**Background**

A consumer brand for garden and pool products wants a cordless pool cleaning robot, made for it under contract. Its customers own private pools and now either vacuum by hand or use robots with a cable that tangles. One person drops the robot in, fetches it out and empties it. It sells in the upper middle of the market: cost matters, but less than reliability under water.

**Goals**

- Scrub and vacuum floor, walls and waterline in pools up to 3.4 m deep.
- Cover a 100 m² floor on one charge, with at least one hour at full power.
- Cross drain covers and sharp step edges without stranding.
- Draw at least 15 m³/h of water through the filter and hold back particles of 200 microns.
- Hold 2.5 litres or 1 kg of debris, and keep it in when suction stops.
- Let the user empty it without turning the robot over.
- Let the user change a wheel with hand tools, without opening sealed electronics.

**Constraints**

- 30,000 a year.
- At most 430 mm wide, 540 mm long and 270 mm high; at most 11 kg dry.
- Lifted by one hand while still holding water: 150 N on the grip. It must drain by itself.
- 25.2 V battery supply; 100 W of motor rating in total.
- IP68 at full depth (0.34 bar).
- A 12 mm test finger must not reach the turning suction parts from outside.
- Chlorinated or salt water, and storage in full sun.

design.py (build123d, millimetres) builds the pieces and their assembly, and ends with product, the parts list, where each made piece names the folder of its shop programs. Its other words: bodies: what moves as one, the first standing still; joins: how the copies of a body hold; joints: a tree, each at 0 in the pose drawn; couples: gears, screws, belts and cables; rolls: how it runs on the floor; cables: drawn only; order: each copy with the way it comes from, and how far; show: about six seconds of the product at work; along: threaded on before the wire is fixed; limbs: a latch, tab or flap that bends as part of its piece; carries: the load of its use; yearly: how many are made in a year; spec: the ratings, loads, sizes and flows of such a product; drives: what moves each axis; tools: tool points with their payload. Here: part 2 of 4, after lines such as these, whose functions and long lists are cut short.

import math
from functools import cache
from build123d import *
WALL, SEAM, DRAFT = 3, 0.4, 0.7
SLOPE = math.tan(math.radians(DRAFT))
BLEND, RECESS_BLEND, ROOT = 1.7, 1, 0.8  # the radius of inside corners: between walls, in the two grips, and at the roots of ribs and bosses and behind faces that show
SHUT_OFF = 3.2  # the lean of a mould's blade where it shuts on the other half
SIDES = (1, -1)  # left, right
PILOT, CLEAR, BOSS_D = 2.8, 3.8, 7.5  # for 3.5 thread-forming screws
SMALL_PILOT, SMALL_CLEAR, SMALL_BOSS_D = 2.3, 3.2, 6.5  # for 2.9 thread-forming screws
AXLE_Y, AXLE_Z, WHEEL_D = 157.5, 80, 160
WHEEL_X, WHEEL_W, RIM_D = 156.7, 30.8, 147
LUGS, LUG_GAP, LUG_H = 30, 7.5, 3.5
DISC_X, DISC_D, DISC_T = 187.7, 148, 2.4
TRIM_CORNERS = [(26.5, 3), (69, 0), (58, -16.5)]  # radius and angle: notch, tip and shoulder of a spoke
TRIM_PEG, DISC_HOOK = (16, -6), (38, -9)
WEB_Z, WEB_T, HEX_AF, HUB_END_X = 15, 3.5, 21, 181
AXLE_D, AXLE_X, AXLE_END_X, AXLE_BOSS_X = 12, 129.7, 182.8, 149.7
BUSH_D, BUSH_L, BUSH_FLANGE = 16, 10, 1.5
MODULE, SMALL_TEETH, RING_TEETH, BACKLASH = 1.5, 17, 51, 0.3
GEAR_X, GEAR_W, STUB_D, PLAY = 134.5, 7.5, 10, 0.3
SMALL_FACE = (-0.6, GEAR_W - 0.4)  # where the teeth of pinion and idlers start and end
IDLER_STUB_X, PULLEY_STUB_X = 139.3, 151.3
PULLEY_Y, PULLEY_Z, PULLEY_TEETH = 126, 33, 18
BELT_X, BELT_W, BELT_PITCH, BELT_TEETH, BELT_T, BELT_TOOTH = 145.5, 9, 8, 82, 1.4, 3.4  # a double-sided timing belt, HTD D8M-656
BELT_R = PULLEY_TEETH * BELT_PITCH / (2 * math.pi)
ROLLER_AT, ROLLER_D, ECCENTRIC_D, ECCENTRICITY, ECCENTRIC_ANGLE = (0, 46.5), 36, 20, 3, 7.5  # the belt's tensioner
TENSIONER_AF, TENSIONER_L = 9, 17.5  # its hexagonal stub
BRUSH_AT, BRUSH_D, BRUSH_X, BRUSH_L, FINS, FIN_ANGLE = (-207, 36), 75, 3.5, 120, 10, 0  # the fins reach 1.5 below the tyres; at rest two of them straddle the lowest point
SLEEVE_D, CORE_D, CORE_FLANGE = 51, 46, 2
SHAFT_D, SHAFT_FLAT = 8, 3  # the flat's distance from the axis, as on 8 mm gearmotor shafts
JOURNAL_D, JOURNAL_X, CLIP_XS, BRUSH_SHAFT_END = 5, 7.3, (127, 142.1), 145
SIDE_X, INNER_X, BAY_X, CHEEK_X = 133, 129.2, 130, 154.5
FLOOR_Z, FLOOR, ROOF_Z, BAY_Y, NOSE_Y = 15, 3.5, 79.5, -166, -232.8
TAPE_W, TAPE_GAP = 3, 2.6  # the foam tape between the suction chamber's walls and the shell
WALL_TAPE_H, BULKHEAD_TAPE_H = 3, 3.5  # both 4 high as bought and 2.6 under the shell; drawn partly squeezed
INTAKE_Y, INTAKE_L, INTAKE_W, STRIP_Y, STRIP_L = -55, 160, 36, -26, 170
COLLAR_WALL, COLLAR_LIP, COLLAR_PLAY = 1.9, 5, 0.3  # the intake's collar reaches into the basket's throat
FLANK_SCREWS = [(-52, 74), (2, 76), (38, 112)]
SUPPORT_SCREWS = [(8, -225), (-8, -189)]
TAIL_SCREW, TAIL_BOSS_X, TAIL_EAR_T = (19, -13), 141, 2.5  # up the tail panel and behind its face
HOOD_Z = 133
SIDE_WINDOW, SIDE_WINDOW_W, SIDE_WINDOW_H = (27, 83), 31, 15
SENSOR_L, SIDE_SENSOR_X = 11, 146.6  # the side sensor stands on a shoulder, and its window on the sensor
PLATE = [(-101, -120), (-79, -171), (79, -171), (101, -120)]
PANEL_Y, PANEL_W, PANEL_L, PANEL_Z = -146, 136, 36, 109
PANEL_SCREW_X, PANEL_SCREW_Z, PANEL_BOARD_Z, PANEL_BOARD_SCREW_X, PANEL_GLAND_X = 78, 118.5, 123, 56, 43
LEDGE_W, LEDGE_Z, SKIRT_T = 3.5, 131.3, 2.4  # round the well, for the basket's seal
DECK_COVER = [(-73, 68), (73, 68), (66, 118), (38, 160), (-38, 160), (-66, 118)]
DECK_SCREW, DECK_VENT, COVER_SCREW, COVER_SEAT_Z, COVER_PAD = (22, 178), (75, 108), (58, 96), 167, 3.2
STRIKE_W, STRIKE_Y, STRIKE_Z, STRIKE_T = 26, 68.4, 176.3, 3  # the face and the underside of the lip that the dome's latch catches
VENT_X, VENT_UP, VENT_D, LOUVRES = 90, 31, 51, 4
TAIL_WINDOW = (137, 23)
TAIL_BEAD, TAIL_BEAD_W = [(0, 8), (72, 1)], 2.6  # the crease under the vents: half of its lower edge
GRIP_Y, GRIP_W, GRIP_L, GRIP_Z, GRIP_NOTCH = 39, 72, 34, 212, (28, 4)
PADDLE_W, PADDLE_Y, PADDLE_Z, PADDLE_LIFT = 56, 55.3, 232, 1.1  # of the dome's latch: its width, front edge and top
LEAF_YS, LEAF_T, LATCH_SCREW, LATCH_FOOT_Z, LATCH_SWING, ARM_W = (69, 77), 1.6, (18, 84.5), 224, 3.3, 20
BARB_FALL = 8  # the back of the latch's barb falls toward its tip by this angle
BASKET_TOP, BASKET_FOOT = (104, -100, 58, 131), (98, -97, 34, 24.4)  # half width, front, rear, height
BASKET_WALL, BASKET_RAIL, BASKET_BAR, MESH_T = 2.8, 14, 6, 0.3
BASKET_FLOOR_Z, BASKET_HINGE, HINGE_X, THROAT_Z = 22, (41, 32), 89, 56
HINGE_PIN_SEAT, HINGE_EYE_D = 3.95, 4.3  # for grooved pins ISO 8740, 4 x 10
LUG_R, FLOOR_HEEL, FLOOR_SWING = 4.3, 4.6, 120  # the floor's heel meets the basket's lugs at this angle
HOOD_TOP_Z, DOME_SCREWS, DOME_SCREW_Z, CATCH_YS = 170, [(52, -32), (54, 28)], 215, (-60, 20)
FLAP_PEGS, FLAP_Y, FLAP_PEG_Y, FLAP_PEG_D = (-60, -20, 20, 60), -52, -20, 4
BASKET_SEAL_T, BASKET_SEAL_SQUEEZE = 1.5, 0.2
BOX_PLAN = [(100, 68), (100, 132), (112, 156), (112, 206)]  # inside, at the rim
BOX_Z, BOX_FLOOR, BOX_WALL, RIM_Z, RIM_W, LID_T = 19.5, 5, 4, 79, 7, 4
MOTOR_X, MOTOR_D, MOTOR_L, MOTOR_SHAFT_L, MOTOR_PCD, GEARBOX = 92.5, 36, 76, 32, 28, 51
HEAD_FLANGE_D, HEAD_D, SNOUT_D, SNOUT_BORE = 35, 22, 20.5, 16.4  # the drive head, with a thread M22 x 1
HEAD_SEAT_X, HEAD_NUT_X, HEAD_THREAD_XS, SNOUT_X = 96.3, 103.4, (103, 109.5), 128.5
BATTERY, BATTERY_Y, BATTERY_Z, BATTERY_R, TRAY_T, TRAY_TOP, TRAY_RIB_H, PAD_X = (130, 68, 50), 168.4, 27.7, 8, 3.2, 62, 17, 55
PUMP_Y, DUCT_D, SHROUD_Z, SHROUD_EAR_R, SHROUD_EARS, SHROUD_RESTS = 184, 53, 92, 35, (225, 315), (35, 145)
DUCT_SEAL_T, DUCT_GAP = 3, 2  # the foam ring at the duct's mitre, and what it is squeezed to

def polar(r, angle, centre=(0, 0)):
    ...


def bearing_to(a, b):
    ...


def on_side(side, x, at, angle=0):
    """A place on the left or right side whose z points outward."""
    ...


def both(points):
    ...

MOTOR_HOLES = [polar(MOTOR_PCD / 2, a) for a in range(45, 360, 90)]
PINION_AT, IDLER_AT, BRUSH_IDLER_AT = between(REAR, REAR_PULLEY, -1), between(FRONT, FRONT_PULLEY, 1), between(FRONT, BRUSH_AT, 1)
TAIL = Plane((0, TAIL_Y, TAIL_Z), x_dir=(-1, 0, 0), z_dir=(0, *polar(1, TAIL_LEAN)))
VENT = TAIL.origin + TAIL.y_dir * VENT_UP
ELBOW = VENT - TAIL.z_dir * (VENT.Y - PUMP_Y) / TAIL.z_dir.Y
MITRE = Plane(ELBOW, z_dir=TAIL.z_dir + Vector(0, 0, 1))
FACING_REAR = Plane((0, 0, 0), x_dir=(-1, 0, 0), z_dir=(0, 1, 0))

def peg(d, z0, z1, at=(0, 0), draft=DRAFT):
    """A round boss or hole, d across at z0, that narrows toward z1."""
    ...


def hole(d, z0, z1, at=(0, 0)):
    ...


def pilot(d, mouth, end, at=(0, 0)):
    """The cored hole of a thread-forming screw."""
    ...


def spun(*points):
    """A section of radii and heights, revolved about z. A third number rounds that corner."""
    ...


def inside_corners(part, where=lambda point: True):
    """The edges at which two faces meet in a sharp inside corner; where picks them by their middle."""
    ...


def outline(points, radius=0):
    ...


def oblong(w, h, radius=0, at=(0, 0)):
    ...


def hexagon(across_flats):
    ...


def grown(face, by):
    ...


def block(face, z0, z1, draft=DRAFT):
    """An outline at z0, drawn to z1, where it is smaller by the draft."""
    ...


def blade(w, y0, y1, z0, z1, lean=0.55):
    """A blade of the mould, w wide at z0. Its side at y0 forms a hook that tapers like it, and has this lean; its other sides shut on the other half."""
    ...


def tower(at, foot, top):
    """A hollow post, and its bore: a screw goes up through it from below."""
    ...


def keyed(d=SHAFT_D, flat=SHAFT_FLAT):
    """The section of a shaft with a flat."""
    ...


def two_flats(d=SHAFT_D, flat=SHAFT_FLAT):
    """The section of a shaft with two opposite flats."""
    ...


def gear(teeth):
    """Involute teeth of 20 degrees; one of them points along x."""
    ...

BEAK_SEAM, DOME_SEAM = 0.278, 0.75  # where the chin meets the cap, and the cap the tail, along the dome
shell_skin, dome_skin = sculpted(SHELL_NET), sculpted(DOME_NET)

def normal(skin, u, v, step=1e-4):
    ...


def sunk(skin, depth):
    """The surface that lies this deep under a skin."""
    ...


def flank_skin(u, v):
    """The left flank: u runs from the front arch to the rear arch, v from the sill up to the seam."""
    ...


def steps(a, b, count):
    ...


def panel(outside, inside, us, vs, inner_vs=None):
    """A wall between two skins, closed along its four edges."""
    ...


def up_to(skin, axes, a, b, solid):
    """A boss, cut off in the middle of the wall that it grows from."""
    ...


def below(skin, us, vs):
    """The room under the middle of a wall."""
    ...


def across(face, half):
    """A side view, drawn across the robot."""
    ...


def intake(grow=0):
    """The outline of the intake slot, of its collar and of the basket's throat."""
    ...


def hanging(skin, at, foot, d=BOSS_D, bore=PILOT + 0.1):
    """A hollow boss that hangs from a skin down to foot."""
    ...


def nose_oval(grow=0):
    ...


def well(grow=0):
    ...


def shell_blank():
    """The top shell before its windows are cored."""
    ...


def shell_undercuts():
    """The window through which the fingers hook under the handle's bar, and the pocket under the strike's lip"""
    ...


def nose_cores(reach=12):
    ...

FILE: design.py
def make_top_shell():
    with BuildPart() as shell:
        add(shell_blank())
        add(nose_cores() + shell_undercuts(), mode=Mode.SUBTRACT)
    return shell.part


def make_nose_bezel():
    """Sits in a nose window: a scooped mouth, and behind it the seat of the window and the sensor."""
    mouth = oblong(36, 13, 6, (0, 2.5))
    with BuildPart() as bezel:
        add(block(nose_oval(-0.24), 4, -5, 1))
        add(block(grown(mouth, 2.6), -5, -17, 0.6))
        add(Solid.make_loft([Pos(0, 0, 4.2) * nose_oval(-0.9).outer_wire(), Pos(0, 0, -3.5) * mouth.outer_wire()], ruled=True), mode=Mode.SUBTRACT)
        add([block(mouth, -3.5, -5.5, 0), block(grown(mouth, 1), -5.5, -18, -0.5), block(oblong(24, 2.6, 1, (0, -8.8)), -5, -1.6, 2)], mode=Mode.SUBTRACT)
        split(bisect_by=Plane((0, 0, 1), z_dir=(0, 0.16, 1)), keep=Keep.BOTTOM)
    return bezel.part


def make_nose_window():
    with BuildPart() as window:
        add(block(oblong(37.8, 14.8, 6.9), 0, 1.5, 0))
    return window.part


@cache
def make_left_panel():
    inside = lambda u, v: flank_skin(0.002 + 0.996 * u, 0.0003 + 0.9987 * v) - Vector(WALL / normal(flank_skin, u, v).X, 0, 0)
    window = oblong(SIDE_WINDOW_W, SIDE_WINDOW_H, 2, SIDE_WINDOW)
    bosses = [Plane.YZ * (peg(BOSS_D + 0.3, SIDE_X, 175, at, -DRAFT) - pilot(PILOT, SIDE_X + 10, 175, at) - peg(4.2, SIDE_X, SIDE_X + 10, at)) for at in FLANK_SCREWS]
    with BuildPart() as flank:
        add(panel(flank_skin, inside, steps(0, 1, 24), steps(0, 1, 16)))
        # The wall runs out thin at its four tips, at the two arches and behind the seam: these edges are broken
        chamfer(flank.edges().sort_by(SortBy.LENGTH)[:4], 1.5)
        fillet([flank.edges().sort_by_distance(point)[0] for point in (flank_skin(0, 0.5), flank_skin(1, 0.5), inside(0.5, 1))], 0.4)
        add([up_to(flank_skin, "YZ", *at, boss) for at, boss in zip(FLANK_SCREWS, bosses)])
        add(Plane.YZ * block(grown(window, 2), 158.8, SIDE_SENSOR_X - 1.6))
        add([Plane.YZ * block(grown(window, 0.15), 165, SIDE_SENSOR_X, 0.5), Plane.YZ * block(grown(window, -1.5), SIDE_SENSOR_X, SIDE_SENSOR_X - 2, 0)], mode=Mode.SUBTRACT)
    return flank.part


def make_right_panel():
    with BuildPart() as flank:
        add(make_left_panel())
        mirror(about=Plane.YZ, mode=Mode.REPLACE)
    return flank.part


def make_side_window():
    with BuildPart() as window:
        add(block(oblong(SIDE_WINDOW_W - 0.1, SIDE_WINDOW_H - 0.1, 2), 0, 1.5, 0))
    return window.part


def tail_window(grow=0):
    return oblong(19 + 2 * grow, 11 + 2 * grow, 3 + grow)


def tail_edge(drop=0.3):
    """Points along the top of the tail panel, just under the shell's rim."""
    return [(p.X, p.Y - drop) for p in (TAIL.to_local_coords(sunk(shell_skin, WALL)(u, 1)) for u in steps(0.16, 0.84, 34))]


@cache
def tail_panel_blank():
    rim, (up, deep) = tail_edge(), TAIL_SCREW
    top = [(CHEEK_X, rim[0][1]), *rim[1:-1], (-CHEEK_X, rim[-1][1])]
    length, bar = (VENT - ELBOW).length, VENT_D / (LOUVRES + 1)
    vents, mitre, bead = [(s * VENT_X, VENT_UP) for s in SIDES], MITRE.offset(DUCT_GAP), [(-x, y) for x, y in TAIL_BEAD[:0:-1]] + TAIL_BEAD
    with BuildPart() as tail:
        with BuildSketch():
            with BuildLine():
                Spline(*top)
                Polyline(top[-1], (-CHEEK_X, 0), (CHEEK_X, 0), top[0])
            make_face()
        extrude(amount=WALL, dir=(0, 0, -1))
        ducts = [peg(DUCT_D + 5 - 40 * SLOPE, -length - 20, -WALL, at, -DRAFT) - peg(DUCT_D + 40 * SLOPE, -length - 20, -WALL, at) for at in vents]
        add([duct.split(Plane(TAIL.to_local_coords(mitre.origin), z_dir=(0, mitre.z_dir.dot(TAIL.y_dir), mitre.z_dir.dot(TAIL.z_dir))), Keep.TOP) for duct in ducts])
        fillet(inside_corners(tail.part, lambda p: any(math.dist((p.X, p.Y), at) > DUCT_D / 2 + 2 for at in vents if at[0] * p.X > 0)), ROOT)
        add([Pos(*at) * spun((VENT_D / 2 + 0.5, 0), (VENT_D / 2 + 3.5, 0), (VENT_D / 2 + 2.8, 1), (VENT_D / 2 + 1.2, 1)) for at in vents])
        add(block(outline(bead + [(x, y + TAIL_BEAD_W) for x, y in bead[::-1]]), 0, 0.7, 35))
        add([block(oblong(TAIL_EAR_T + 0.2, 12, at=(s * (TAIL_BOSS_X + TAIL_EAR_T / 2), up)), -WALL, deep - 5, 0.55) for s in SIDES])
        with BuildSketch():
            with Locations(*vents):
                Circle(VENT_D / 2)
                with GridLocations(0, bar, 1, LOUVRES):
                    Rectangle(VENT_D + 2, 2.6, mode=Mode.SUBTRACT)
        extrude(amount=-WALL, mode=Mode.SUBTRACT)
        x, y = TAIL_WINDOW
        add([block(outline([(s * (x - 15), y + 13), (s * (x - 13), y - 19), (s * (x + 14), y - 3), (s * (x + 14), y + 8)], 3), 0, -0.6, 0) for s in SIDES], mode=Mode.SUBTRACT)
        add([Pos(s * x, y) * block(tail_window(), 0, -1.6, 0) for s in SIDES], mode=Mode.SUBTRACT)
    return tail.part


def tail_ear_holes(reach=4):
    return [on_side(s, TAIL_BOSS_X, TAIL_SCREW) * hole(CLEAR, -0.5, reach) for s in SIDES]


def make_tail_panel():
    """The leaning face of the tail: two louvred vents, and behind each the upper leg of its duct. Two ears screw it to the side walls."""
    with BuildPart() as tail:
        add(tail_panel_blank())
        add(tail_ear_holes(), mode=Mode.SUBTRACT)
    return tail.part


def make_tail_seal():
    """Foam tape on the tail panel's top edge, behind the shell's rim"""
    low, high = ([p for p in tail_edge(drop) if abs(p[0]) < SIDE_X + 8] for drop in (0.3, 0.3 - WALL_TAPE_H))
    with BuildPart() as tape:
        with BuildSketch():
            with BuildLine():
                Spline(*low)
                Spline(*high)
                Line(low[0], high[0])
                Line(low[-1], high[-1])
            make_face()
        extrude(amount=TAPE_W, dir=(0, 0, -1))
    return tape.part


def make_tail_window():
    with BuildPart() as window:
        add(block(tail_window(-0.1), 0, 1.5, 0))
    return window.part


def make_deck_cover():
    """The dark plate on the deck behind the basket's well. Two screws hold it over the hatch."""
    with BuildPart() as cover:
        add(panel(sunk(shell_skin, -1.8), sunk(shell_skin, -0.18), steps(0.33, 0.67, 16), steps(0.68, 0.89, 14)))
        add(block(outline(DECK_COVER, 6), 150, 190, 0) - block(oblong(STRIKE_W + 2, 4 * STRIKE_T + 2, 2, (0, STRIKE_Y)), 150, 190, 0), mode=Mode.INTERSECT)
        add([hole(8, COVER_SEAT_Z, COVER_SEAT_Z + COVER_PAD, at) for at in both([COVER_SCREW])])
        add([hole(SMALL_CLEAR, 160, 175, at) for at in both([COVER_SCREW])], mode=Mode.SUBTRACT)
    return cover.part


def make_panel_window():
    """The glossy plate ahead of the dome: a sealed tray that holds the key board."""
    under, tray = HOOD_Z + 0.15, oblong(PANEL_W, PANEL_L, 6, (0, PANEL_Y))
    screws, posts = both([(PANEL_SCREW_X, PANEL_Y)]), both([(PANEL_BOARD_SCREW_X, PANEL_Y)])
    with BuildPart() as window:
        add(block(outline(PLATE, 2), under, under + 2.2, 3))
        add(block(tray, under, PANEL_Z) - block(grown(tray, -2.2), under, PANEL_Z, -DRAFT))
        add([peg(BOSS_D, under, PANEL_SCREW_Z + WALL, at) for at in screws] + [peg(SMALL_BOSS_D, under, PANEL_BOARD_Z + 1.6, at) for at in posts])
        fillet(inside_corners(window.part), ROOT)
        add([pilot(PILOT, PANEL_SCREW_Z + WALL, under, at) for at in screws] + [hole(SMALL_PILOT, under, PANEL_Z, at) for at in posts], mode=Mode.SUBTRACT)
    return window.part


def make_panel_back():
    """The tray's rim is potted in its groove with polyurethane adhesive"""
    tray, top = oblong(PANEL_W, PANEL_L, 6, (0, PANEL_Y)), PANEL_Z + 3
    with BuildPart() as back:
        add(block(grown(tray, 1.4), top, PANEL_Z - 2.4))
        add([block(grown(tray, -3.5), PANEL_Z, top, -1), block(tray, top, PANEL_Z, 2) - block(grown(tray, -2.2), top, PANEL_Z, -2)], mode=Mode.SUBTRACT)
        add(hole(12, PANEL_Z - 3, PANEL_Z + 1, (PANEL_GLAND_X, PANEL_Y)), mode=Mode.SUBTRACT)
    return back.part


# ---------------------------------------------------------------- dome
SCARF, LAP = 0.0025, 0.016  # along the dome: how far a seam's face leans back for each millimetre of depth, and how far the cap runs on under the tail
CAP_LIP_Y, TAIL_TIP_Y, CHIN_FOOT = 102.7, 219.3, (-119, 133.8)  # flats that take the gates of the moulds
LAP_DEPTH, GLUE_GAP, SEAM_PLAY = 1.7, 0.15, 0.0002  # the last along the dome, about 0.1 mm
SCARF_LAND = 0.6  # the front edge of the dome's tail is blunt


def dome_wall(start, end, count):
    return panel(dome_skin, sunk(dome_skin, WALL), steps(0, 1, 36), steps(start, end, count), steps(start + WALL * SCARF * (start == DOME_SEAM), end, count))


def cap_wall():
    """It thickens towards its rear edge, where a step leaves a lip that runs on under the dome's tail"""
    end, seam = DOME_SEAM + LAP, DOME_SEAM - SEAM_PLAY
    inside = lambda u, v: sunk(dome_skin, WALL + math.sin(math.pi * u) * max(0, 1 - (end - v) / 0.1) ** 2)(u, v)
    wall = panel(dome_skin, inside, steps(0, 1, 36), steps(BEAK_SEAM, end, 30), steps(BEAK_SEAM, end + 0.0013, 30))
    return wall - panel(sunk(dome_skin, -1), sunk(dome_skin, LAP_DEPTH), steps(-0.01, 1.01, 36), steps(seam - SCARF, end + 0.01, 6), steps(seam + LAP_DEPTH * SCARF, end + 0.01, 6))


def rebate():
    """It takes the cap's lip, with a gap for the adhesive"""
    start, end = DOME_SEAM - 0.012, DOME_SEAM + LAP + 0.001
    return panel(sunk(dome_skin, LAP_DEPTH - GLUE_GAP), sunk(dome_skin, LAP_DEPTH + WALL), steps(-0.01, 1.01, 36), steps(start, end, 6), steps(start, end + WALL * SCARF, 6))


def chin_ribs():
    """They hang from the cap, and the chin's edge lies against them"""
    room, ribs = below(dome_skin, steps(0.15, 0.85, 28), steps(BEAK_SEAM + 0.001, BEAK_SEAM + 0.09, 8)), []
    rib = block(oblong(4, 1.5, at=(2.1, 0)), -2.5, 25, -0.55).split(Plane((0.1, 0, -0.2), z_dir=(1, 0, 0.4)))
    for u in (0.2, 0.3, 0.43, 0.57, 0.7, 0.8):
        edge, way = sunk(dome_skin, WALL + 0.1)(u, BEAK_SEAM), normal(dome_skin, u, BEAK_SEAM)
        ribs.append((Pos(edge) * Rot(0, 0, bearing_to(tuple(way), (0, 0))) * rib) & room)
    return ribs


def strip_pegs(d):
    """The red strip's pegs, or their holes in the chin"""
    points = [dome_skin(u, BEAK_SEAM - 0.011) for u in (0.42, 0.58)]
    return [FACING_REAR * hole(d, p.Y - 0.9, p.Y + d, (-p.X, p.Z)) for p in points]


def make_dome_chin():
    with BuildPart() as chin:
        add(dome_wall(0, BEAK_SEAM - SEAM_PLAY, 18))
        add(strip_pegs(1.7), mode=Mode.SUBTRACT)
        split(bisect_by=Plane((0, *CHIN_FOOT), z_dir=(0, -SLOPE, 1)))
    return chin.part


@cache
def dome_cap_blank():
    notch_w, notch = GRIP_NOTCH
    grips = [oblong(GRIP_W, GRIP_L, 4, (0, GRIP_Y)), oblong(notch_w, GRIP_L, 3, (0, GRIP_Y - notch))]
    room = below(dome_skin, steps(0.3, 0.7, 10), steps(0.6, 0.73, 8))
    with BuildPart() as cap:
        add(cap_wall())
        split(bisect_by=FACING_REAR.offset(CAP_LIP_Y), keep=Keep.BOTTOM)
        add(chin_ribs())
        add([*(block(grown(grip, WALL), 246, GRIP_Z - WALL, 3) & room for grip in grips), *(hanging(dome_skin, at, DOME_SCREW_Z) for at in both(DOME_SCREWS))])
        add([hanging(dome_skin, at, LATCH_FOOT_Z, SMALL_BOSS_D, SMALL_PILOT + 0.1) for at in both([LATCH_SCREW])])
        add([block(grip, 246, GRIP_Z, 3) for grip in grips], mode=Mode.SUBTRACT)
        fillet(inside_corners(cap.part, lambda p: abs(p.Z - GRIP_Z) < 0.01), RECESS_BLEND)
        underside = cap.faces().sort_by(SortBy.AREA)[-2:].sort_by_distance((0, 0, 0))[0]
        fillet(inside_corners(cap.part, lambda p: p.Z > GRIP_Z and underside.distance_to(p) < 0.01), ROOT)
    return cap.part


def grip_windows():
    """In the finger recess: a slot up the front wall that lets the air out of the dome's crown, and the window in the rear wall where the fingers go under the latch's paddle"""
    return [block(oblong(10, 12, at=(0, GRIP_Y - GRIP_L / 2 - GRIP_NOTCH[1] - 1)), GRIP_Z - 7, GRIP_Z + 27, SHUT_OFF),
            block(oblong(PADDLE_W + 4.6, 10, at=(0, GRIP_Y + GRIP_L / 2 + 1.5)), GRIP_Z - 7, PADDLE_Z + PADDLE_LIFT, SHUT_OFF)]


def make_dome_cap():
    with BuildPart() as cap:
        add(dome_cap_blank())
        add(grip_windows(), mode=Mode.SUBTRACT)
    return cap.part


def make_dome_tail():
    with BuildPart() as tail:
        add(dome_wall(DOME_SEAM, 1, 14))
        add(rebate(), mode=Mode.SUBTRACT)
        add(panel(sunk(dome_skin, -1), sunk(dome_skin, WALL), steps(-0.01, 1.01, 36), steps(DOME_SEAM - 0.01, DOME_SEAM + SCARF_LAND * SCARF, 3)), mode=Mode.SUBTRACT)
        split(bisect_by=FACING_REAR.offset(TAIL_TIP_Y), keep=Keep.BOTTOM)
    return tail.part


def make_red_strip():
    """Lies on the beak, over the seam of cap and chin."""
    crown = lambda u, v: sunk(dome_skin, -2.2 + 1.1 * ((v - BEAK_SEAM) / 0.016) ** 2)(u, v)
    with BuildPart() as strip:
        add(panel(crown, sunk(dome_skin, -0.18), steps(0.238, 0.762, 24), steps(BEAK_SEAM - 0.016, BEAK_SEAM + 0.016, 6)))
        add(strip_pegs(1.5))
    return strip.part


@cache
def dome_latch_blank():
    (front, rear), barb_y, barb_z = LEAF_YS, STRIKE_Y + 2.6, STRIKE_Z - 0.3
    arm = outline([(barb_y - 7.5, PADDLE_Z - 1), (barb_y - 6.9, barb_z - 7.5), (barb_y - 4, barb_z - 7.5), (barb_y, barb_z - 1.2), (barb_y + 0.55, PADDLE_Z - 1)])
    strip = lambda y0, y1: oblong(PADDLE_W, y1 - y0, at=(0, (y0 + y1) / 2))
    with BuildPart() as latch:
        add([block(strip(PADDLE_Y, front), PADDLE_Z, PADDLE_Z - 3, 0), block(strip(front, rear + 1), PADDLE_Z, PADDLE_Z - LEAF_T, 0)])
        side_view = [(rear, PADDLE_Z), (rear + 0.2, LATCH_FOOT_Z - 3), (LATCH_SCREW[1] + 4.5, LATCH_FOOT_Z - 3), (LATCH_SCREW[1] + 4.5, LATCH_FOOT_Z), (rear + 3.3, LATCH_FOOT_Z), (rear + 2.8, PADDLE_Z)]
        add(across(outline(side_view), PADDLE_W / 2) & block(strip(0, 200), PADDLE_Z, LATCH_FOOT_Z - 4, 0.55))
        add(across(arm, ARM_W) & block(oblong(ARM_W, 200), PADDLE_Z + 1, barb_z - 8, SHUT_OFF))
        add([hole(SMALL_CLEAR, LATCH_FOOT_Z - 4, LATCH_FOOT_Z + 1, at) for at in both([LATCH_SCREW])], mode=Mode.SUBTRACT)
    return latch.part


def dome_latch_window():
    """It parts the two leaves, and ends on the barb, whose back falls so that it slides out of the strike while the fingers already pull the dome up."""
    back = Plane((0, STRIKE_Y, STRIKE_Z - 0.3), z_dir=(0, *polar(1, 90 - BARB_FALL)))
    return blade(ARM_W, STRIKE_Y - 0.9, STRIKE_Y + 8.1, PADDLE_Z + 1, STRIKE_Z - 2).split(back, Keep.TOP)


def make_dome_latch():
    """A paddle and a barbed arm on two leaves. Fingers that lift the paddle swing the barb out of the strike, and then carry the basket"""
    with BuildPart() as latch:
        add(dome_latch_blank())
        add(dome_latch_window(), mode=Mode.SUBTRACT)
    return latch.part


def make_dome_float():
    """Closed-cell foam on the posts of the basket's lid"""
    with BuildPart() as foam:
        add(block(oblong(146, 95, 14, (0, -2.5)), HOOD_TOP_Z, GRIP_Z - WALL - 0.3, 4))
        add([peg(14.8, DOME_SCREW_Z, HOOD_TOP_Z - 1, at, -DRAFT) for at in both(DOME_SCREWS)], mode=Mode.SUBTRACT)
    return foam.part


# ---------------------------------------------------------------- basket
def basket_at(z, inset=0):
    """Half width, front and rear of the basket at a height."""
    share = (z - BASKET_FOOT[3]) / (BASKET_TOP[3] - BASKET_FOOT[3])
    half, front, rear = (a + (b - a) * share for a, b in zip(BASKET_FOOT[:3], BASKET_TOP))
    return half - inset, front + inset, rear - inset


def basket_plan(z, inset=0):
    half, front, rear = basket_at(z, inset)
    return oblong(2 * half, rear - front, 8 - inset, (0, (front + rear) / 2))


def basket_pane(wall, z0, z1, margin, inset=0):
    """The corners of a pane on the "side", "front" or "rear" wall: lower two, then upper two."""
    corners = []
    for z, order in ((z0, 1), (z1, -1)):
        half, front, rear = basket_at(z, inset)
        ends = [(half, front + margin), (half, rear - margin)] if wall == "side" else [(s * (half - margin), front if wall == "front" else rear) for s in SIDES]
        corners += [Vector(*end, z) for end in ends[::order]]
    return corners


@cache
def basket_blank():
    foot, top, r = BASKET_FOOT[3], BASKET_TOP[3], LUG_R
    y, z = BASKET_HINGE
    lug = Face(Wire([Edge.make_three_point_arc((y + r, z), polar(r, -45, (y, z)), (y, z - r)), *Wire.make_polygon([(y, z - r), (basket_at(z - r, 1)[2], z - r), (basket_at(80, 2)[2], 80), (y + r + 0.5, 80), (y + r, z)], close=False).edges()]))
    with BuildPart() as basket:
        loft([Pos(0, 0, h) * basket_plan(h) for h in (foot, top)], ruled=True)
        add([Pos(s * (HINGE_X - 2.1), 0) * (across(lug, 4) & block(oblong(5.2, 200), 82, 20, 0.55)) for s in SIDES])
        loft([Pos(0, 0, h) * basket_plan(h, BASKET_WALL) for h in (foot, top)], ruled=True, mode=Mode.SUBTRACT)
    return basket.part


def basket_windows():
    """Two rows of windows in each wall, three to a side and five to an end."""
    foot, top = BASKET_FOOT[3] + BASKET_RAIL, BASKET_TOP[3] - BASKET_RAIL
    middle, cuts = (foot + top) / 2, []
    for z0, z1 in ((foot, middle - BASKET_BAR / 2), (middle + BASKET_BAR / 2, top)):
        for wall, way, bars in (("side", (1, 0, 0), (-48, -4)), ("front", (0, -1, 0), (-54, -18, 18, 54)), ("rear", (0, 1, 0), (-54, -18, 18, 54))):
            pane = Face(Wire.make_polygon(basket_pane(wall, z0, z1, 17 if wall == "rear" else 10, BASKET_WALL + 1)))
            cut = Solid.extrude(pane, Vector(way) * 6) - [Pos((0, b) if wall == "side" else (b, 0)) * block(oblong(*((400, BASKET_BAR) if wall == "side" else (BASKET_BAR, 400))), 0, 200, 0) for b in bars]
            cuts += [*cut.solids(), *(c.mirror(Plane.YZ) for c in cut.solids() if wall == "side")]
    return cuts


def basket_catches():
    half, top = BASKET_TOP[0], BASKET_TOP[3]
    catch = Solid.extrude(Plane.XZ.offset(-4) * outline([(half - 1.5, top - 8), (half + 1, top - 8), (half + 1, top - 7), (half - 0.4, top - 3), (half - 1.5, top - 3)]), (0, -8, 0))
    return [place * catch for place in CATCHES]


def basket_meshes():
    return [mesh_place(wall, side) * mesh(wall) for wall, side in (("side", 1), ("side", -1), ("front", 1), ("rear", 1))]


def make_basket():
    """Moulded over its four meshes."""
    meshes = basket_meshes()
    with BuildPart() as basket:
        add(basket_blank())
        add(basket_catches())
        add(basket_windows() + [on_side(s, 0, BASKET_HINGE) * hole(HINGE_PIN_SEAT, HINGE_X - 6, HINGE_X + 1) for s in SIDES], mode=Mode.SUBTRACT)
        add(meshes, mode=Mode.SUBTRACT)
    return basket.part


def mesh_plane(wall):
    """Where a mesh lies, flush with the inside of its wall, and its corners there."""
    corners = basket_pane(wall, BASKET_FOOT[3] + 7, BASKET_TOP[3] - 7, 6, BASKET_WALL)
    way = (corners[1] - corners[0]).cross(corners[3] - corners[0])
    plane = Plane(corners[0], x_dir=corners[1] - corners[0], z_dir=way if way.dot(Vector(0, -20, corners[0].Z) - corners[0]) < 0 else -way)
    return plane, [(p.X, p.Y) for p in map(plane.to_local_coords, corners)]


def mesh_place(wall, side=1):
    plane = mesh_plane(wall)[0]
    if side > 0:
        return Location(plane)
    flip = lambda v: Vector(-v.X, v.Y, v.Z)
    return Location(Plane(flip(plane.origin + plane.z_dir * MESH_T), x_dir=flip(plane.x_dir), z_dir=-flip(plane.z_dir)))

def mesh(wall):
    """Woven polyester, 180 micron; its threads are not drawn"""
    with BuildPart() as cloth:
        add(block(outline(mesh_plane(wall)[1]), 0, MESH_T, 0))
    return cloth.part


def make_side_mesh():
    return mesh("side")


def make_front_mesh():
    return mesh("front")


def make_rear_mesh():
    return mesh("rear")


BASKET_LID_T, CATCHES = 2.4, [Pos(0, y) * Rot(0, 0, a) for y in CATCH_YS for a in (0, 180)]
BASKET_LID_Z, LOOP = BASKET_TOP[3] + BASKET_SEAL_T - BASKET_SEAL_SQUEEZE, (2.2, 17, BASKET_TOP[0] + 1.4)  # a loop's thickness, width and x


def make_basket_seal():
    """Clamped between basket and lid. Its free edge lies on the ledge of the well, and the suction draws it down"""
    t, w, x = LOOP
    with BuildPart() as seal:
        add(block(well(LEDGE_W - ROOT), 0, BASKET_SEAL_T, 0))
        add([block(basket_plan(BASKET_TOP[3], BASKET_WALL), 0, 2, 0), *(place * block(oblong(t + 0.2, w + 0.2, 0.5, (x, 0)), 0, 2, 0) for place in CATCHES)], mode=Mode.SUBTRACT)
    return seal.part


@cache
def basket_lid_blank():
    half, front, rear, rim = BASKET_TOP
    top, t, hood = BASKET_LID_Z, BASKET_LID_T, oblong(164, 114, 16, (0, -6))
    towers = [tower(at, HOOD_TOP_Z - t, DOME_SCREW_Z) for at in both(DOME_SCREWS)]
    loop = block(oblong(*LOOP[:2], at=(LOOP[2], 0)), top + t, rim - 11.5, 0.6) + block(oblong(3, LOOP[1], at=(half, 0)), top, top + t, 0)
    with BuildPart() as lid:
        add(block(basket_plan(rim), top, top + t, 0))
        add(block(basket_plan(rim - 3, BASKET_WALL + 0.1), top, rim - 3) - block(basket_plan(rim - 3, BASKET_WALL + 1.8), top, rim - 3, -DRAFT))
        add([block(hood, top + t, HOOD_TOP_Z, 8), *(post for post, _ in towers), *(place * loop for place in CATCHES)])
        add([block(grown(hood, -t + 0.3), top, HOOD_TOP_Z - t, 8), *(bore for _, bores in towers for bore in bores)], mode=Mode.SUBTRACT)
        add([hole(2.5, HOOD_TOP_Z - t - 1, HOOD_TOP_Z, at) for at in both([(30, -53)])], mode=Mode.SUBTRACT)  # they let the air out of the hood
    return lid.part


def catch_windows(reach=4):
    half, _, _, rim = BASKET_TOP
    return [place * block(oblong(reach, 9, at=(half + reach / 2, 0)), rim - 2, rim - 8.1, 0) for place in CATCHES]


def make_basket_lid():
    """Closes the basket, and carries the dome on four posts"""
    with BuildPart() as lid:
        add(basket_lid_blank())
        add(catch_windows(), mode=Mode.SUBTRACT)
    return lid.part


FLAP_T, FLAP_BAR_T, LATCH_W = 1.5, 3.2, 18.4
FLAP_BAR_Z = THROAT_Z + FLAP_T - 0.1  # the bar pinches the flap
LATCH_Y, BARB_Z = BASKET_FOOT[1] - 0.9, BASKET_FOOT[3] + BASKET_RAIL + 0.15  # the inner face of the floor's latch, and the underside of its barb


def latch_window():
    return blade(LATCH_W, LATCH_Y, LATCH_Y + 3.1, BASKET_FLOOR_Z, BARB_Z, DRAFT)


@cache
def basket_floor_blank():
    half, front, rear, _ = BASKET_FOOT
    y, z = BASKET_HINGE
    top, r, heel = BASKET_FLOOR_Z + 2.2, 4.2, y + FLOOR_HEEL
    throat = intake(COLLAR_WALL + COLLAR_PLAY)
    ear = Face(Wire([Edge.make_three_point_arc(polar(r, 3, (y, z)), (y, z + r), polar(r, 177, (y, z))), *Wire.make_polygon([polar(r, 177, (y, z)), (y - r - 0.2, top), (y + r + 0.2, top), polar(r, 3, (y, z))], close=False).edges()]))
    latch = outline([(LATCH_Y - 1.6, top), (LATCH_Y + 2.05, top), (LATCH_Y + 1.9, BARB_Z + 0.8), (LATCH_Y - 0.2, BARB_Z + 5), (LATCH_Y - 1.35, BARB_Z + 5)])
    with BuildPart() as floor:
        add(block(oblong(2 * half, heel - front, 4, (0, (heel + front) / 2)), BASKET_FLOOR_Z, top, 0))
        add(block(oblong(28, 6, at=(0, LATCH_Y + 1.2)), BASKET_FLOOR_Z, top, 0))
        add([block(oblong(4.6, 100, at=(s * (HINGE_X + 2.7), y - 47)), BASKET_FLOOR_Z, BASKET_FLOOR_Z - 3, 2) for s in SIDES])
        add(block(grown(throat, 2.2), top, THROAT_Z, 1))
        add(block(throat, BASKET_FLOOR_Z, THROAT_Z - 2.2, 1), mode=Mode.SUBTRACT)
        fillet(inside_corners(floor.part, lambda p: p.Y > front + 4), 1.1)
        fillet([edge for edge in floor.edges() if abs((edge @ 0.5).Z - BASKET_FLOOR_Z) < 0.01 and (Pos(0, 0, BASKET_FLOOR_Z) * throat).distance_to(edge @ 0.5) < 0.01], ROOT)  # it clears the root of the collar's lip
        add([latch_window(), across(latch, 12) & block(oblong(LATCH_W, 400), BASKET_FLOOR_Z, 60, SHUT_OFF)])
        add([Pos(s * (HINGE_X + 2.4), 0) * (across(ear, 3) & block(oblong(4, 200), top, 40)) for s in SIDES])
        add([peg(FLAP_PEG_D, THROAT_Z, FLAP_BAR_Z + FLAP_BAR_T, (x, FLAP_Y + FLAP_PEG_Y), 0) for x in FLAP_PEGS])
        add(block(oblong(INTAKE_L - 4, INTAKE_W - 7, 3, (0, FLAP_Y)), THROAT_Z - 3, THROAT_Z + 1, 0), mode=Mode.SUBTRACT)
    return floor.part


def make_basket_floor():
    """Swings down for emptying; its throat fits over the lip of the intake's collar."""
    with BuildPart() as floor:
        add(basket_floor_blank())
        add([latch_window(), *(on_side(s, 0, BASKET_HINGE) * hole(HINGE_EYE_D, HINGE_X, HINGE_X + 5) for s in SIDES)], mode=Mode.SUBTRACT)
    return floor.part


def make_intake_flap():
    """Lifts with the flow, and keeps the debris in when the pumps stop"""
    with BuildPart() as flap:
        add(block(oblong(INTAKE_L + 4, INTAKE_W + 7, 4, (0, INTAKE_Y - FLAP_Y)), 0, FLAP_T, 0))
        add([hole(FLAP_PEG_D - 0.1, -1, 3, (x, FLAP_PEG_Y)) for x in FLAP_PEGS], mode=Mode.SUBTRACT)
    return flap.part


def make_flap_bar():
    """Welded on the throat's pegs, it holds the flap's front edge down"""
    with BuildPart() as bar:
        add(block(oblong(INTAKE_L - 10, 8, 2, (0, FLAP_PEG_Y)), 0, FLAP_BAR_T))
        add([hole(FLAP_PEG_D, -1, FLAP_BAR_T + 1, (x, FLAP_PEG_Y)) for x in FLAP_PEGS], mode=Mode.SUBTRACT)
    return bar.part


# ---------------------------------------------------------------- wheels; z points outward
TYRE_KEYS, TYRE_STRETCH, SEAT_TAPER = range(6, 360, 60), 0.5, 0.01


def make_wheel():
    """It slides onto its gear's hexagon, over the bush, and the axle's washer keeps it there."""
    r, hub_end = RIM_D / 2, HUB_END_X + BUSH_FLANGE - WHEEL_X
    with BuildPart() as wheel:
        add(spun((r + 2, 0), (r + 2, 1.5), (r + 0.35, 1.5), (r, WHEEL_W), (r - 2.7, WHEEL_W), (r - 2.9, WEB_Z + WEB_T), (0, WEB_Z + WEB_T), (0, WEB_Z), (r - 2.9, WEB_Z), (r - 2.7, 0)))
        add([block(hexagon(HEX_AF + 6.4), WEB_Z, 0), block(hexagon(HEX_AF + 6.4), WEB_Z + WEB_T, hub_end)])
        add([Rot(0, 0, a) * block(oblong(r - 14, 2, at=((r + 11) / 2, 0)), WEB_Z, 2) for a in range(0, 360, 30)])
        fillet(inside_corners(wheel.part, lambda p: abs(p.Z - WEB_Z - WEB_T) < 0.01), WALL / 2)
        fillet(inside_corners(wheel.part, lambda p: abs(p.Z - WEB_Z) < 0.01), ROOT)
        add([Rot(0, 0, a) * block(oblong(3, 6, at=(r, 0)), 1.5, WHEEL_W - 4) for a in TYRE_KEYS])
        add(block(hexagon(HEX_AF + 0.2), 0, hub_end, 0.55), mode=Mode.SUBTRACT)
        # Windows for the disc's hooks, and holes that let the air out
        add([Rot(0, 0, a) * block(oblong(4, 9, at=(DISC_HOOK[0] - 0.9, DISC_HOOK[1])), WEB_Z, WEB_Z + 4, 0) for a in (0, 120, 240)], mode=Mode.SUBTRACT)
        add([hole(10, WEB_Z - 1, WEB_Z + 4, polar(58, a)) for a in range(15, 360, 30)], mode=Mode.SUBTRACT)
    return wheel.part


def make_tyre():
    r, seat, base, w = WHEEL_D / 2, RIM_D / 2, WHEEL_D / 2 - LUG_H, DISC_X + DISC_T - WHEEL_X - 0.6
    with BuildPart() as tyre:
        add(spun((seat - TYRE_STRETCH + 0.3, 1.5), (base - 0.3, 1.5), (base + 1.5, 4), (r, 7), (r, w - 8), (r - 0.8, w - 2.5), (r - 1.8, w - 0.8), (base - 0.3, w), (DISC_D / 2 + 0.3, w), (DISC_D / 2 + 0.3, WHEEL_W), (seat - TYRE_STRETCH, WHEEL_W)))
        add([Rot(0, 0, 360 * k / LUGS) * block(outline([(base, 1 - LUG_GAP / 2), (base, LUG_GAP / 2 - 1), (r + 1, LUG_GAP / 2 + 0.6), (r + 1, -LUG_GAP / 2 - 0.6)]), 0, 40, 0) for k in range(LUGS)], mode=Mode.SUBTRACT)
        add([Rot(0, 0, a) * block(oblong(5.1, 6.1, at=(seat - 1, 0)), 1.4, WHEEL_W - 3.9) for a in TYRE_KEYS], mode=Mode.SUBTRACT)
    return tyre.part


HOOK_REACH, HOOK_W = DISC_X - WHEEL_X - WEB_Z + 0.1, 9.2


def hook_windows():
    """Each ends in the back of a barb, a ramp that lets go when the disc is prised off."""
    x, y = DISC_HOOK
    window = (Pos(x, y) * Rot(0, 0, -90) * blade(HOOK_W, 0.8, 3.8, DISC_T, -HOOK_REACH - 4)).split(Plane((x + 1.1, y, -HOOK_REACH), z_dir=(1, 0, 1.2)), Keep.TOP)
    return [Rot(0, 0, a) * window for a in (0, 120, 240)]


def make_hub_disc():
    r, rim, (x, y) = DISC_D / 2, RIM_D / 2 - 3, DISC_HOOK
    hook = outline([(x - 1.1, 0), (x + 1.9, 0), (x + 1.8, -HOOK_REACH - 0.8), (x + 0.3, -HOOK_REACH - 4), (x - 0.85, -HOOK_REACH - 4)])
    hook = Solid.extrude(Plane.XZ.offset(-y - 5) * hook, (0, -10, 0)) & block(oblong(200, HOOK_W, at=(0, y)), DISC_T, -30, SHUT_OFF)
    with BuildPart() as disc:
        add(spun((0, 0), (r, 0), (r - 0.1, DISC_T - 0.8), (r - 0.9, DISC_T), (r - 2.6, DISC_T), (r - 3, DISC_T - 0.3), (r - 3.4, DISC_T), (0, DISC_T)))
        add(spun((rim - 2, 0), (rim, 0), (rim - 0.1, -4), (rim - 0.5, -5), (rim - 1.9, -5)))
        add([Rot(0, 0, a) * hook for a in (0, 120, 240)])
        add(hook_windows() + [Rot(0, 0, a) * hole(4, 0, 3, TRIM_PEG) for a in (0, 120, 240)], mode=Mode.SUBTRACT)
    return disc.part


def make_hub_trim():
    """Three swept spokes, with a smaller star and a slash on their face."""
    star = lambda corners: outline([polar(r, a - turn) for turn in (0, 120, 240) for r, a in corners])
    with BuildPart() as trim:
        add(block(star(TRIM_CORNERS), 0, 0.8, 0))
        add(block(star(TRIM_CORNERS), 0.8, 2.1, 45))
        add(block(star([(15, -6), (43, -7), (37, -16)]), 2.1, 2.7, 35))
        add(Rot(0, 0, 240) * block(oblong(26, 1.6, 0.7, (14, -10)), 2.1, 4, 0), mode=Mode.SUBTRACT)
        add(peg(6, 0, 0.8, draft=30), mode=Mode.SUBTRACT)  # over the disc's gate
        add([Rot(0, 0, a) * spun((1, 0), (1.97, 0), (1.97, -2.5), (1.7, -3), (1, -3)).moved(Pos(*TRIM_PEG)) for a in (0, 120, 240)])
    return trim.part


def make_wheel_gear():
    """The gear ring inside each wheel, with the hub that carries the wheel on its hexagon"""
    r, shoulder, end, floor = BUSH_D / 2, WHEEL_X - GEAR_X, HUB_END_X - GEAR_X, AXLE_BOSS_X + 0.3 + BUSH_FLANGE - GEAR_X
    web = 2.6
    inner, outer = web / 2, 1.5 * web  # the radii of its bends
    with BuildPart() as ring:
        add(block(gear(RING_TEETH), 0, GEAR_W, 0))
        add(spun((0, GEAR_W - web), (30, GEAR_W - web), (30, GEAR_W), (21, GEAR_W, inner), (20.6, floor + web, outer), (12.4, floor + web, inner), (12.35, shoulder), (0, shoulder)))
        add(block(hexagon(HEX_AF), shoulder, end, 0.55))
        add(spun((0, 0), (33.8, 0), (33.7, GEAR_W - web, inner), (18.5, GEAR_W - web, outer), (18.1, floor, inner), (r + 0.4, floor), (r, floor + 0.4), (r - SEAT_TAPER * ((end - floor) / 2 - 0.4), (floor + end) / 2), (r, end - 0.4), (r + 0.4, end), (0, end)), mode=Mode.SUBTRACT)
    return ring.part


def flanged_bush(bore, d, length, flange_d, taper=0):
    with BuildPart() as bush:
        add(spun((bore / 2 + 0.4, -BUSH_FLANGE), (flange_d / 2, -BUSH_FLANGE), (flange_d / 2, 0), (d / 2 + 0.045, 0), (d / 2 + 0.045 - taper * (length - 0.6), length - 0.6), (d / 2 - 0.4, length), (bore / 2 + 0.4, length), (bore / 2 + taper * length, length - 0.3), (bore / 2, 0.4 - BUSH_FLANGE)))
    return bush.part


def make_wheel_bush():
    return flanged_bush(AXLE_D + 0.15, BUSH_D, BUSH_L, HEX_AF - 1, SEAT_TAPER)


def make_brush_bush():
    return flanged_bush(SHAFT_D + PLAY, 12, 4.4, 16)


AXLE_L, AXLE_SEAT_L, AXLE_HEAD = AXLE_END_X - AXLE_X, AXLE_BOSS_X - AXLE_X - 0.5, (16, 2.5)
AXLE_SEAT_D, AXLE_JOURNAL_D, AXLE_HOLE = AXLE_D + 0.08, AXLE_D - 0.1, (5, 11, 14)  # thread, its depth, the drill's depth


def make_stub_axle():
    """Pressed through the chassis wall from inside; its seat is knurled"""
    (head_d, head), (thread, tapped, drilled), seat, journal = AXLE_HEAD, AXLE_HOLE, AXLE_SEAT_D / 2, AXLE_JOURNAL_D / 2
    with BuildPart() as axle:
        add(spun((0, -head), (head_d / 2, -head), (head_d / 2, 0), (seat, 0), (seat, AXLE_SEAT_L - 1), (journal, AXLE_SEAT_L), (journal, AXLE_L - 0.5), (journal - 0.5, AXLE_L), (0, AXLE_L)))
        add([hole(thread, AXLE_L, AXLE_L - tapped), hole(4.2, AXLE_L, AXLE_L - drilled)], mode=Mode.SUBTRACT)
    return axle.part


# ---------------------------------------------------------------- gears and belts; z = 0 is the teeth's inner face
def relief(z0, z1):
    """The ring that cores a small gear between hub and rim."""
    return spun((6.9, z0), (8.7, z0), (8.6, z1), (7, z1))


def stub_mouth():
    """The chamfer of a bore that clears the root of its stub."""
    r, z = STUB_D / 2 + ROOT + 0.05, SIDE_X + 0.2 - GEAR_X
    return spun((0, z), (r, z), (r - 1, z + 1), (0, z + 1))


def make_pinion():
    """Reaches through the chassis wall onto the gearmotor's shaft; its hub runs in the snout of the drive head"""
    end = MOTOR_X + MOTOR_SHAFT_L - GEAR_X
    with BuildPart() as pinion:
        add([block(gear(SMALL_TEETH), *SMALL_FACE, 0), peg(SNOUT_BORE - 0.05, SMALL_FACE[0], end - 10, draft=0.55)])
        add([block(two_flats(SHAFT_D + 0.02, SHAFT_FLAT + 0.01), end, end - 10, -0.55), hole(4.3, end, end + 3),
             spun((0, end + 3), (4.2, end + 3), (4.3, 2.6), (8.4, 2.6), (8.5, GEAR_W), (0, GEAR_W))], mode=Mode.SUBTRACT)
    return pinion.part


def make_idler():
    seat = IDLER_STUB_X - 0.3 - GEAR_X
    with BuildPart() as idler:
        add([block(gear(SMALL_TEETH), *SMALL_FACE, 0), hole(13.6, 0, SIDE_X + 0.2 - GEAR_X)])
        add([hole(STUB_D + PLAY, -2, GEAR_W), stub_mouth(), peg(17, GEAR_W, seat), relief(SMALL_FACE[0], seat - 2.2)], mode=Mode.SUBTRACT)
    return idler.part


def make_brush_gear():
    """Slides onto the shaft's flat, between its shoulder and a clip"""
    with BuildPart() as wheel:
        add(block(gear(SMALL_TEETH), 0, GEAR_W, 0))
        add([block(keyed(SHAFT_D + 0.12, SHAFT_FLAT + 0.06), 0, GEAR_W, 0), relief(GEAR_W, 2.4)], mode=Mode.SUBTRACT)
    return wheel.part


PULLEY_END = BELT_X + BELT_W + 0.3 - GEAR_X
PULLEY_ROOM_D, FLANGE_ROOT = 33, 0.6


def make_pulley():
    """A small gear and the belt's pulley in one"""
    flange, seat, r = BELT_X - 0.3 - GEAR_X, PULLEY_STUB_X - 0.3 - GEAR_X, BELT_R - BELT_T / 2
    floor, room = r - BELT_TOOTH - 0.3, PULLEY_ROOM_D / 2
    groove = Face(Wire([Edge.make_three_point_arc((floor + 2.3, 2.75), (floor, 0), (floor + 2.3, -2.75)), *Wire.make_polygon([(floor + 2.3, -2.75), (r + 1, -3.2), (r + 1, 3.2), (floor + 2.3, 2.75)], close=False).edges()]))
    with BuildPart() as pulley:
        add([block(gear(SMALL_TEETH), 0, GEAR_W + 0.3, 0), hole(13.6, 0, SIDE_X + 0.2 - GEAR_X)])
        add(spun((0, GEAR_W + 0.3), (14.8, GEAR_W + 0.3), (16, flange - 1.6), (r + 4, flange - 1.6), (r + 4, flange), (r, flange), (r - 0.1, PULLEY_END), (0, PULLEY_END)))
        add([Rot(0, 0, 360 * k / PULLEY_TEETH) * block(groove, PULLEY_END, flange) for k in range(PULLEY_TEETH)], mode=Mode.SUBTRACT)
        fillet(inside_corners(pulley.part, lambda p: abs(p.Z - flange) < 0.01), BELT_X - GEAR_X - flange)  # no more than the play beside the belt
        add([peg(STUB_D + PLAY, -1.5, PULLEY_END, draft=0.5), stub_mouth(),
             spun((0, PULLEY_END), (room + FLANGE_ROOT, PULLEY_END), (room, PULLEY_END - FLANGE_ROOT), (room - 0.1, flange + 0.6, 1), (12, flange + 0.6, 0.6), (11.9, GEAR_W + 2.2, 0.6), (8.7, GEAR_W + 2.2),
                  (8.6, 2.4, 0.7), (7.1, 2.4, 0.7), (6.9, seat), (0, seat))], mode=Mode.SUBTRACT)
    return pulley.part


def make_pulley_flange():
    """Welded into the pulley"""
    r = PULLEY_ROOM_D / 2
    with BuildPart() as flange:
        add(spun((r - 1.6, 1.2), (BELT_R - BELT_T / 2 + 4, 1.2), (BELT_R - BELT_T / 2 + 4, 0), (r, 0, FLANGE_ROOT), (r - 0.03, -2.4), (r - 0.3, -3), (r - 1.6, -3)))
    return flange.part


def belt_path():
    """The belt's pitch line about the middle between its pulleys: along the floor, round the rear pulley, under the roller and round the front pulley."""
    roller_r, rise = ROLLER_D / 2 + BELT_TOOTH + BELT_T / 2, ROLLER_AT[1] - PULLEY_Z
    dip = math.degrees(math.asin((BELT_R + roller_r) / math.hypot(PULLEY_Y, rise)) - math.atan2(rise, PULLEY_Y))
    arcs = [Edge.make_three_point_arc(*(polar(r, a, centre) for a in angles)) for r, centre, angles in (
        (BELT_R, (PULLEY_Y, 0), (-90, 0, 90 + dip)), (roller_r, (0, rise), (dip - 90, -90, -dip - 90)), (BELT_R, (-PULLEY_Y, 0), (90 - dip, 180, 270)))]
    return [edge for before, arc in zip(arcs[-1:] + arcs, arcs) for edge in (Edge.make_line(before @ 1, arc @ 0), arc)]


def make_belt():
    """Round teeth on both faces of a band of aramid cords."""
    path = belt_path()
    pitch = sum(edge.length for edge in path) / BELT_TEETH

    def point(s, out):
        s %= pitch * BELT_TEETH
        for edge in path:
            if s <= edge.length + 1e-6:
                return edge @ (s / edge.length) + (edge % (s / edge.length)).cross(Vector(0, 0, out))
            s -= edge.length

    def face(side):
        foot, tip = side * BELT_T / 2, side * (BELT_T / 2 + BELT_TOOTH)
        ways = [[point(k * pitch + s, out) for s, out in ((-2.6, foot), (-2.4, tip - side * 2), (0, tip), (2.4, tip - side * 2), (2.6, foot), (pitch - 2.6, foot))] for k in range(BELT_TEETH)]
        return Face(Wire([edge for p in ways for edge in (Edge.make_line(*p[:2]), Edge.make_three_point_arc(*p[1:4]), Edge.make_line(*p[3:5]), Edge.make_line(*p[4:]))]))

    with BuildPart() as belt:
        with BuildSketch():
            add(face(1))
            add(face(-1), mode=Mode.SUBTRACT)
        extrude(amount=BELT_W)
    return belt.part


ROLLER_END = BELT_X + BELT_W + 0.4 - SIDE_X


def make_tension_roller():
    """Presses the belt's upper run down; z = 0 is the chassis's side"""
    r, bore, web = ROLLER_D / 2, (ECCENTRIC_D + PLAY) / 2, BELT_X - 2.5 - SIDE_X  # the rim's gate lies beside the belt
    with BuildPart() as roller:
        add(spun((bore - 0.2, 0.3), (bore + 2, 0.3), (bore + 2.2, web, 1.1), (r + 0.06, web), (r - 0.06, ROLLER_END), (r - 2.1, ROLLER_END), (r - 2.3, web + 2.2, 1.1), (bore + 2.3, web + 2.2, 1.1), (bore + 2.1, ROLLER_END), (bore, ROLLER_END)))
    return roller.part


def make_eccentric():
    """The roller's axle. Its twelve-point socket sits on a hexagonal stub: each of its settings takes up at most 0.4 more of the belt, 3 in all"""
    at, flange = (ECCENTRICITY, 0), ROLLER_END + 0.2
    crescent = (peg(ECCENTRIC_D - 3.6, 0, flange - 0.6) & block(oblong(20, 20, at=(-10.2, 0)), 0, flange)) - peg(13.4, 0, flange, at, -DRAFT)
    with BuildPart() as eccentric:
        add([peg(ECCENTRIC_D, flange, 0.3, draft=0.55), hole(ECCENTRIC_D + 5, flange, flange + 1.2)])
        add([Pos(*at) * Rot(0, 0, a) * block(hexagon(TENSIONER_AF + 0.15), 0, TENSIONER_L, 0.55) for a in (0, 30)], mode=Mode.SUBTRACT)
        add([hole(CLEAR, 0, flange, at), peg(8, flange + 2, TENSIONER_L + 2.5, at), crescent], mode=Mode.SUBTRACT)
    return eccentric.part


# ---------------------------------------------------------------- brushes; z points outward
CORE_RECESS = JOURNAL_X - BRUSH_X


def make_brush_core():
    """Half a core: one goes into each end of a sleeve."""
    r, half = CORE_D / 2, BRUSH_L / 2
    with BuildPart() as core:
        add(spun((0, CORE_RECESS), (r - 2.3, CORE_RECESS), (r - 2.2, 0), (SLEEVE_D / 2 + 1, 0), (SLEEVE_D / 2 + 1, CORE_FLANGE), (r + 0.6, CORE_FLANGE), (r, half), (r - 1.5, half), (r - 2.45, CORE_RECESS + 2.4), (6.7, CORE_RECESS + 2.4), (6.5, 18), (0, 18)))
        add([Rot(0, 0, a) * block(oblong(r - 7, 1.8, at=((r + 5) / 2, 0)), CORE_RECESS + 2.4, 16) for a in range(45, 360, 90)])
        add(block(keyed(SHAFT_D + 0.08, SHAFT_FLAT + 0.04), CORE_RECESS, 18, -0.55), mode=Mode.SUBTRACT)
        add([hole(5, 0, 10, polar(14, a)) for a in range(0, 360, 90)], mode=Mode.SUBTRACT)
    return core.part


def make_brush_sleeve():
    """TPE of 40 Shore A. Its fins bend back on the floor and wipe it toward the intake, two fifths faster than the robot drives."""
    r, length = SLEEVE_D / 2, BRUSH_L - 2 * CORE_FLANGE
    with BuildPart() as sleeve:
        with BuildSketch():
            Circle(r)
            with PolarLocations(0, FINS):
                add(outline([(r - 1, -1.2), (BRUSH_D / 2, -0.6), (BRUSH_D / 2, 0.6), (r - 1, 1.2)]))
        extrude(amount=length)
        add(spun((0, 0), (CORE_D / 2, 0), (CORE_D / 2 - 0.6, length / 2), (CORE_D / 2, length), (0, length)), mode=Mode.SUBTRACT)
    return sleeve.part


BRUSH_SHAFT_X, BRUSH_FLAT_X, CLIP_GROOVE = 0.3, BRUSH_X + BRUSH_L - CORE_RECESS + 0.3, (5.95, 0.8)


def make_brush_shaft():
    """Its z is the distance from the robot's middle"""
    r, end, (groove_d, groove_w) = SHAFT_D / 2, BRUSH_SHAFT_END, CLIP_GROOVE
    with BuildPart() as shaft:
        add(spun((0, BRUSH_SHAFT_X), (JOURNAL_D / 2 - 0.5, BRUSH_SHAFT_X), (JOURNAL_D / 2, BRUSH_SHAFT_X + 0.5), (JOURNAL_D / 2, JOURNAL_X), (r - 0.5, JOURNAL_X), (r, JOURNAL_X + 0.5),
                 (r, end - 0.5), (r - 0.5, end), (0, end)))
        add([hole(SHAFT_D + 1, x, x + groove_w) - hole(groove_d, x, x + groove_w) for x in CLIP_XS], mode=Mode.SUBTRACT)
        add([block(oblong(4, 10, at=(SHAFT_FLAT + 2, 0)), z0, z1, 0) for z0, z1 in ((0, BRUSH_FLAT_X), (GEAR_X, end + 1))], mode=Mode.SUBTRACT)
    return shaft.part


def make_centre_support():
    """Hangs from the roof of the bay and bears the inner ends of both brush shafts. Drawn in side view, about their axis."""
    y, z = BRUSH_AT
    top, ends = ROOF_Z - z, [s[1] - y for s in SUPPORT_SCREWS]
    with BuildPart() as support:
        with BuildSketch():
            Circle(22)
            add(outline([(-21, 6), (21, 6), (ends[1] + 6, top), (ends[0] - 6, top)]))
        extrude(amount=1.8, both=True)
        add([peg(11.4, 0, s * (JOURNAL_X - 0.2)) for s in SIDES])
        for (x, _), u in zip(SUPPORT_SCREWS, ends):
            way = math.copysign(1, x)
            add(block(oblong(12, 3, at=(u, top - 1.5)), 0, x + 5 * way, 0.5))
            add(block(oblong(CLEAR + 0.2, 8, at=(u, top)), x + 6 * way, x - CLEAR / 2 * way), mode=Mode.SUBTRACT)
        add(hole(JOURNAL_D + PLAY, -10, 10), mode=Mode.SUBTRACT)
    return support.part


# ---------------------------------------------------------------- sealed box
def box_plan(grow=0):
    corners = BOX_PLAN + [(-x, y) for x, y in BOX_PLAN[::-1]]
    return grown(outline(corners, 12), grow)


def box_rim(ears):
    wall = box_plan(BOX_WALL).outer_wire()
    with BuildSketch() as rim:
        add(box_plan(RIM_W))
        for x, y in both(ears):
            toward = wall.closest_points((x, y, 0))[0]
            with Locations(Pos((x + toward.X) / 2, (y + toward.Y) / 2) * Rot(0, 0, bearing_to((x, y), (toward.X, toward.Y)))):
                SlotCenterToCenter(math.dist((toward.X, toward.Y), (x, y)), 9)
        add(box_plan(RIM_W - 1))
    return rim.face()


def slant(inset):
    """What the chassis's round tail takes off the box, and this much more."""
    return across(outline([(190 - 1.4 * inset, 10), (230 - 1.4 * inset, 50), (240, 10)]), 130)


def bottom_edges(body):
    """The edges of its floor and of its slant."""
    return list(dict.fromkeys(edge for face in body.faces() if face.normal_at().Z < -0.5 for edge in face.edges()))


def box_body(grow, floor, radius):
    """The box's outside, or its room, rounded at the bottom."""
    body = (block(box_plan(grow), RIM_Z, floor) - slant(BOX_WALL - grow)).solid()
    return body.fillet(radius, bottom_edges(body))


def head_seat(side):
    """Four ribs that a drive head's flange bears on. The heads of the motor's screws stand between them and take its torque."""
    (y, z), screws, floor = PINION_AT, MOTOR_HOLES[0][0], BOX_Z + BOX_FLOOR
    foot = HEAD_SEAT_X - (z - HEAD_FLANGE_D / 2 - floor + 3) * math.tan(math.radians(0.55))
    ribs = [(y + s * dy, top) for s in SIDES for dy, top in ((screws - 4.1, z - HEAD_D / 2), (screws + 4.1, z + 12))]
    web = (y + screws + 6, floor + TRAY_RIB_H)  # joins the last of them to the tray's rib
    return [block(oblong(5, 2.8, at=(side * (foot + 2.5), at)), floor, top, 0.55) for at, top in (*ribs, web)]
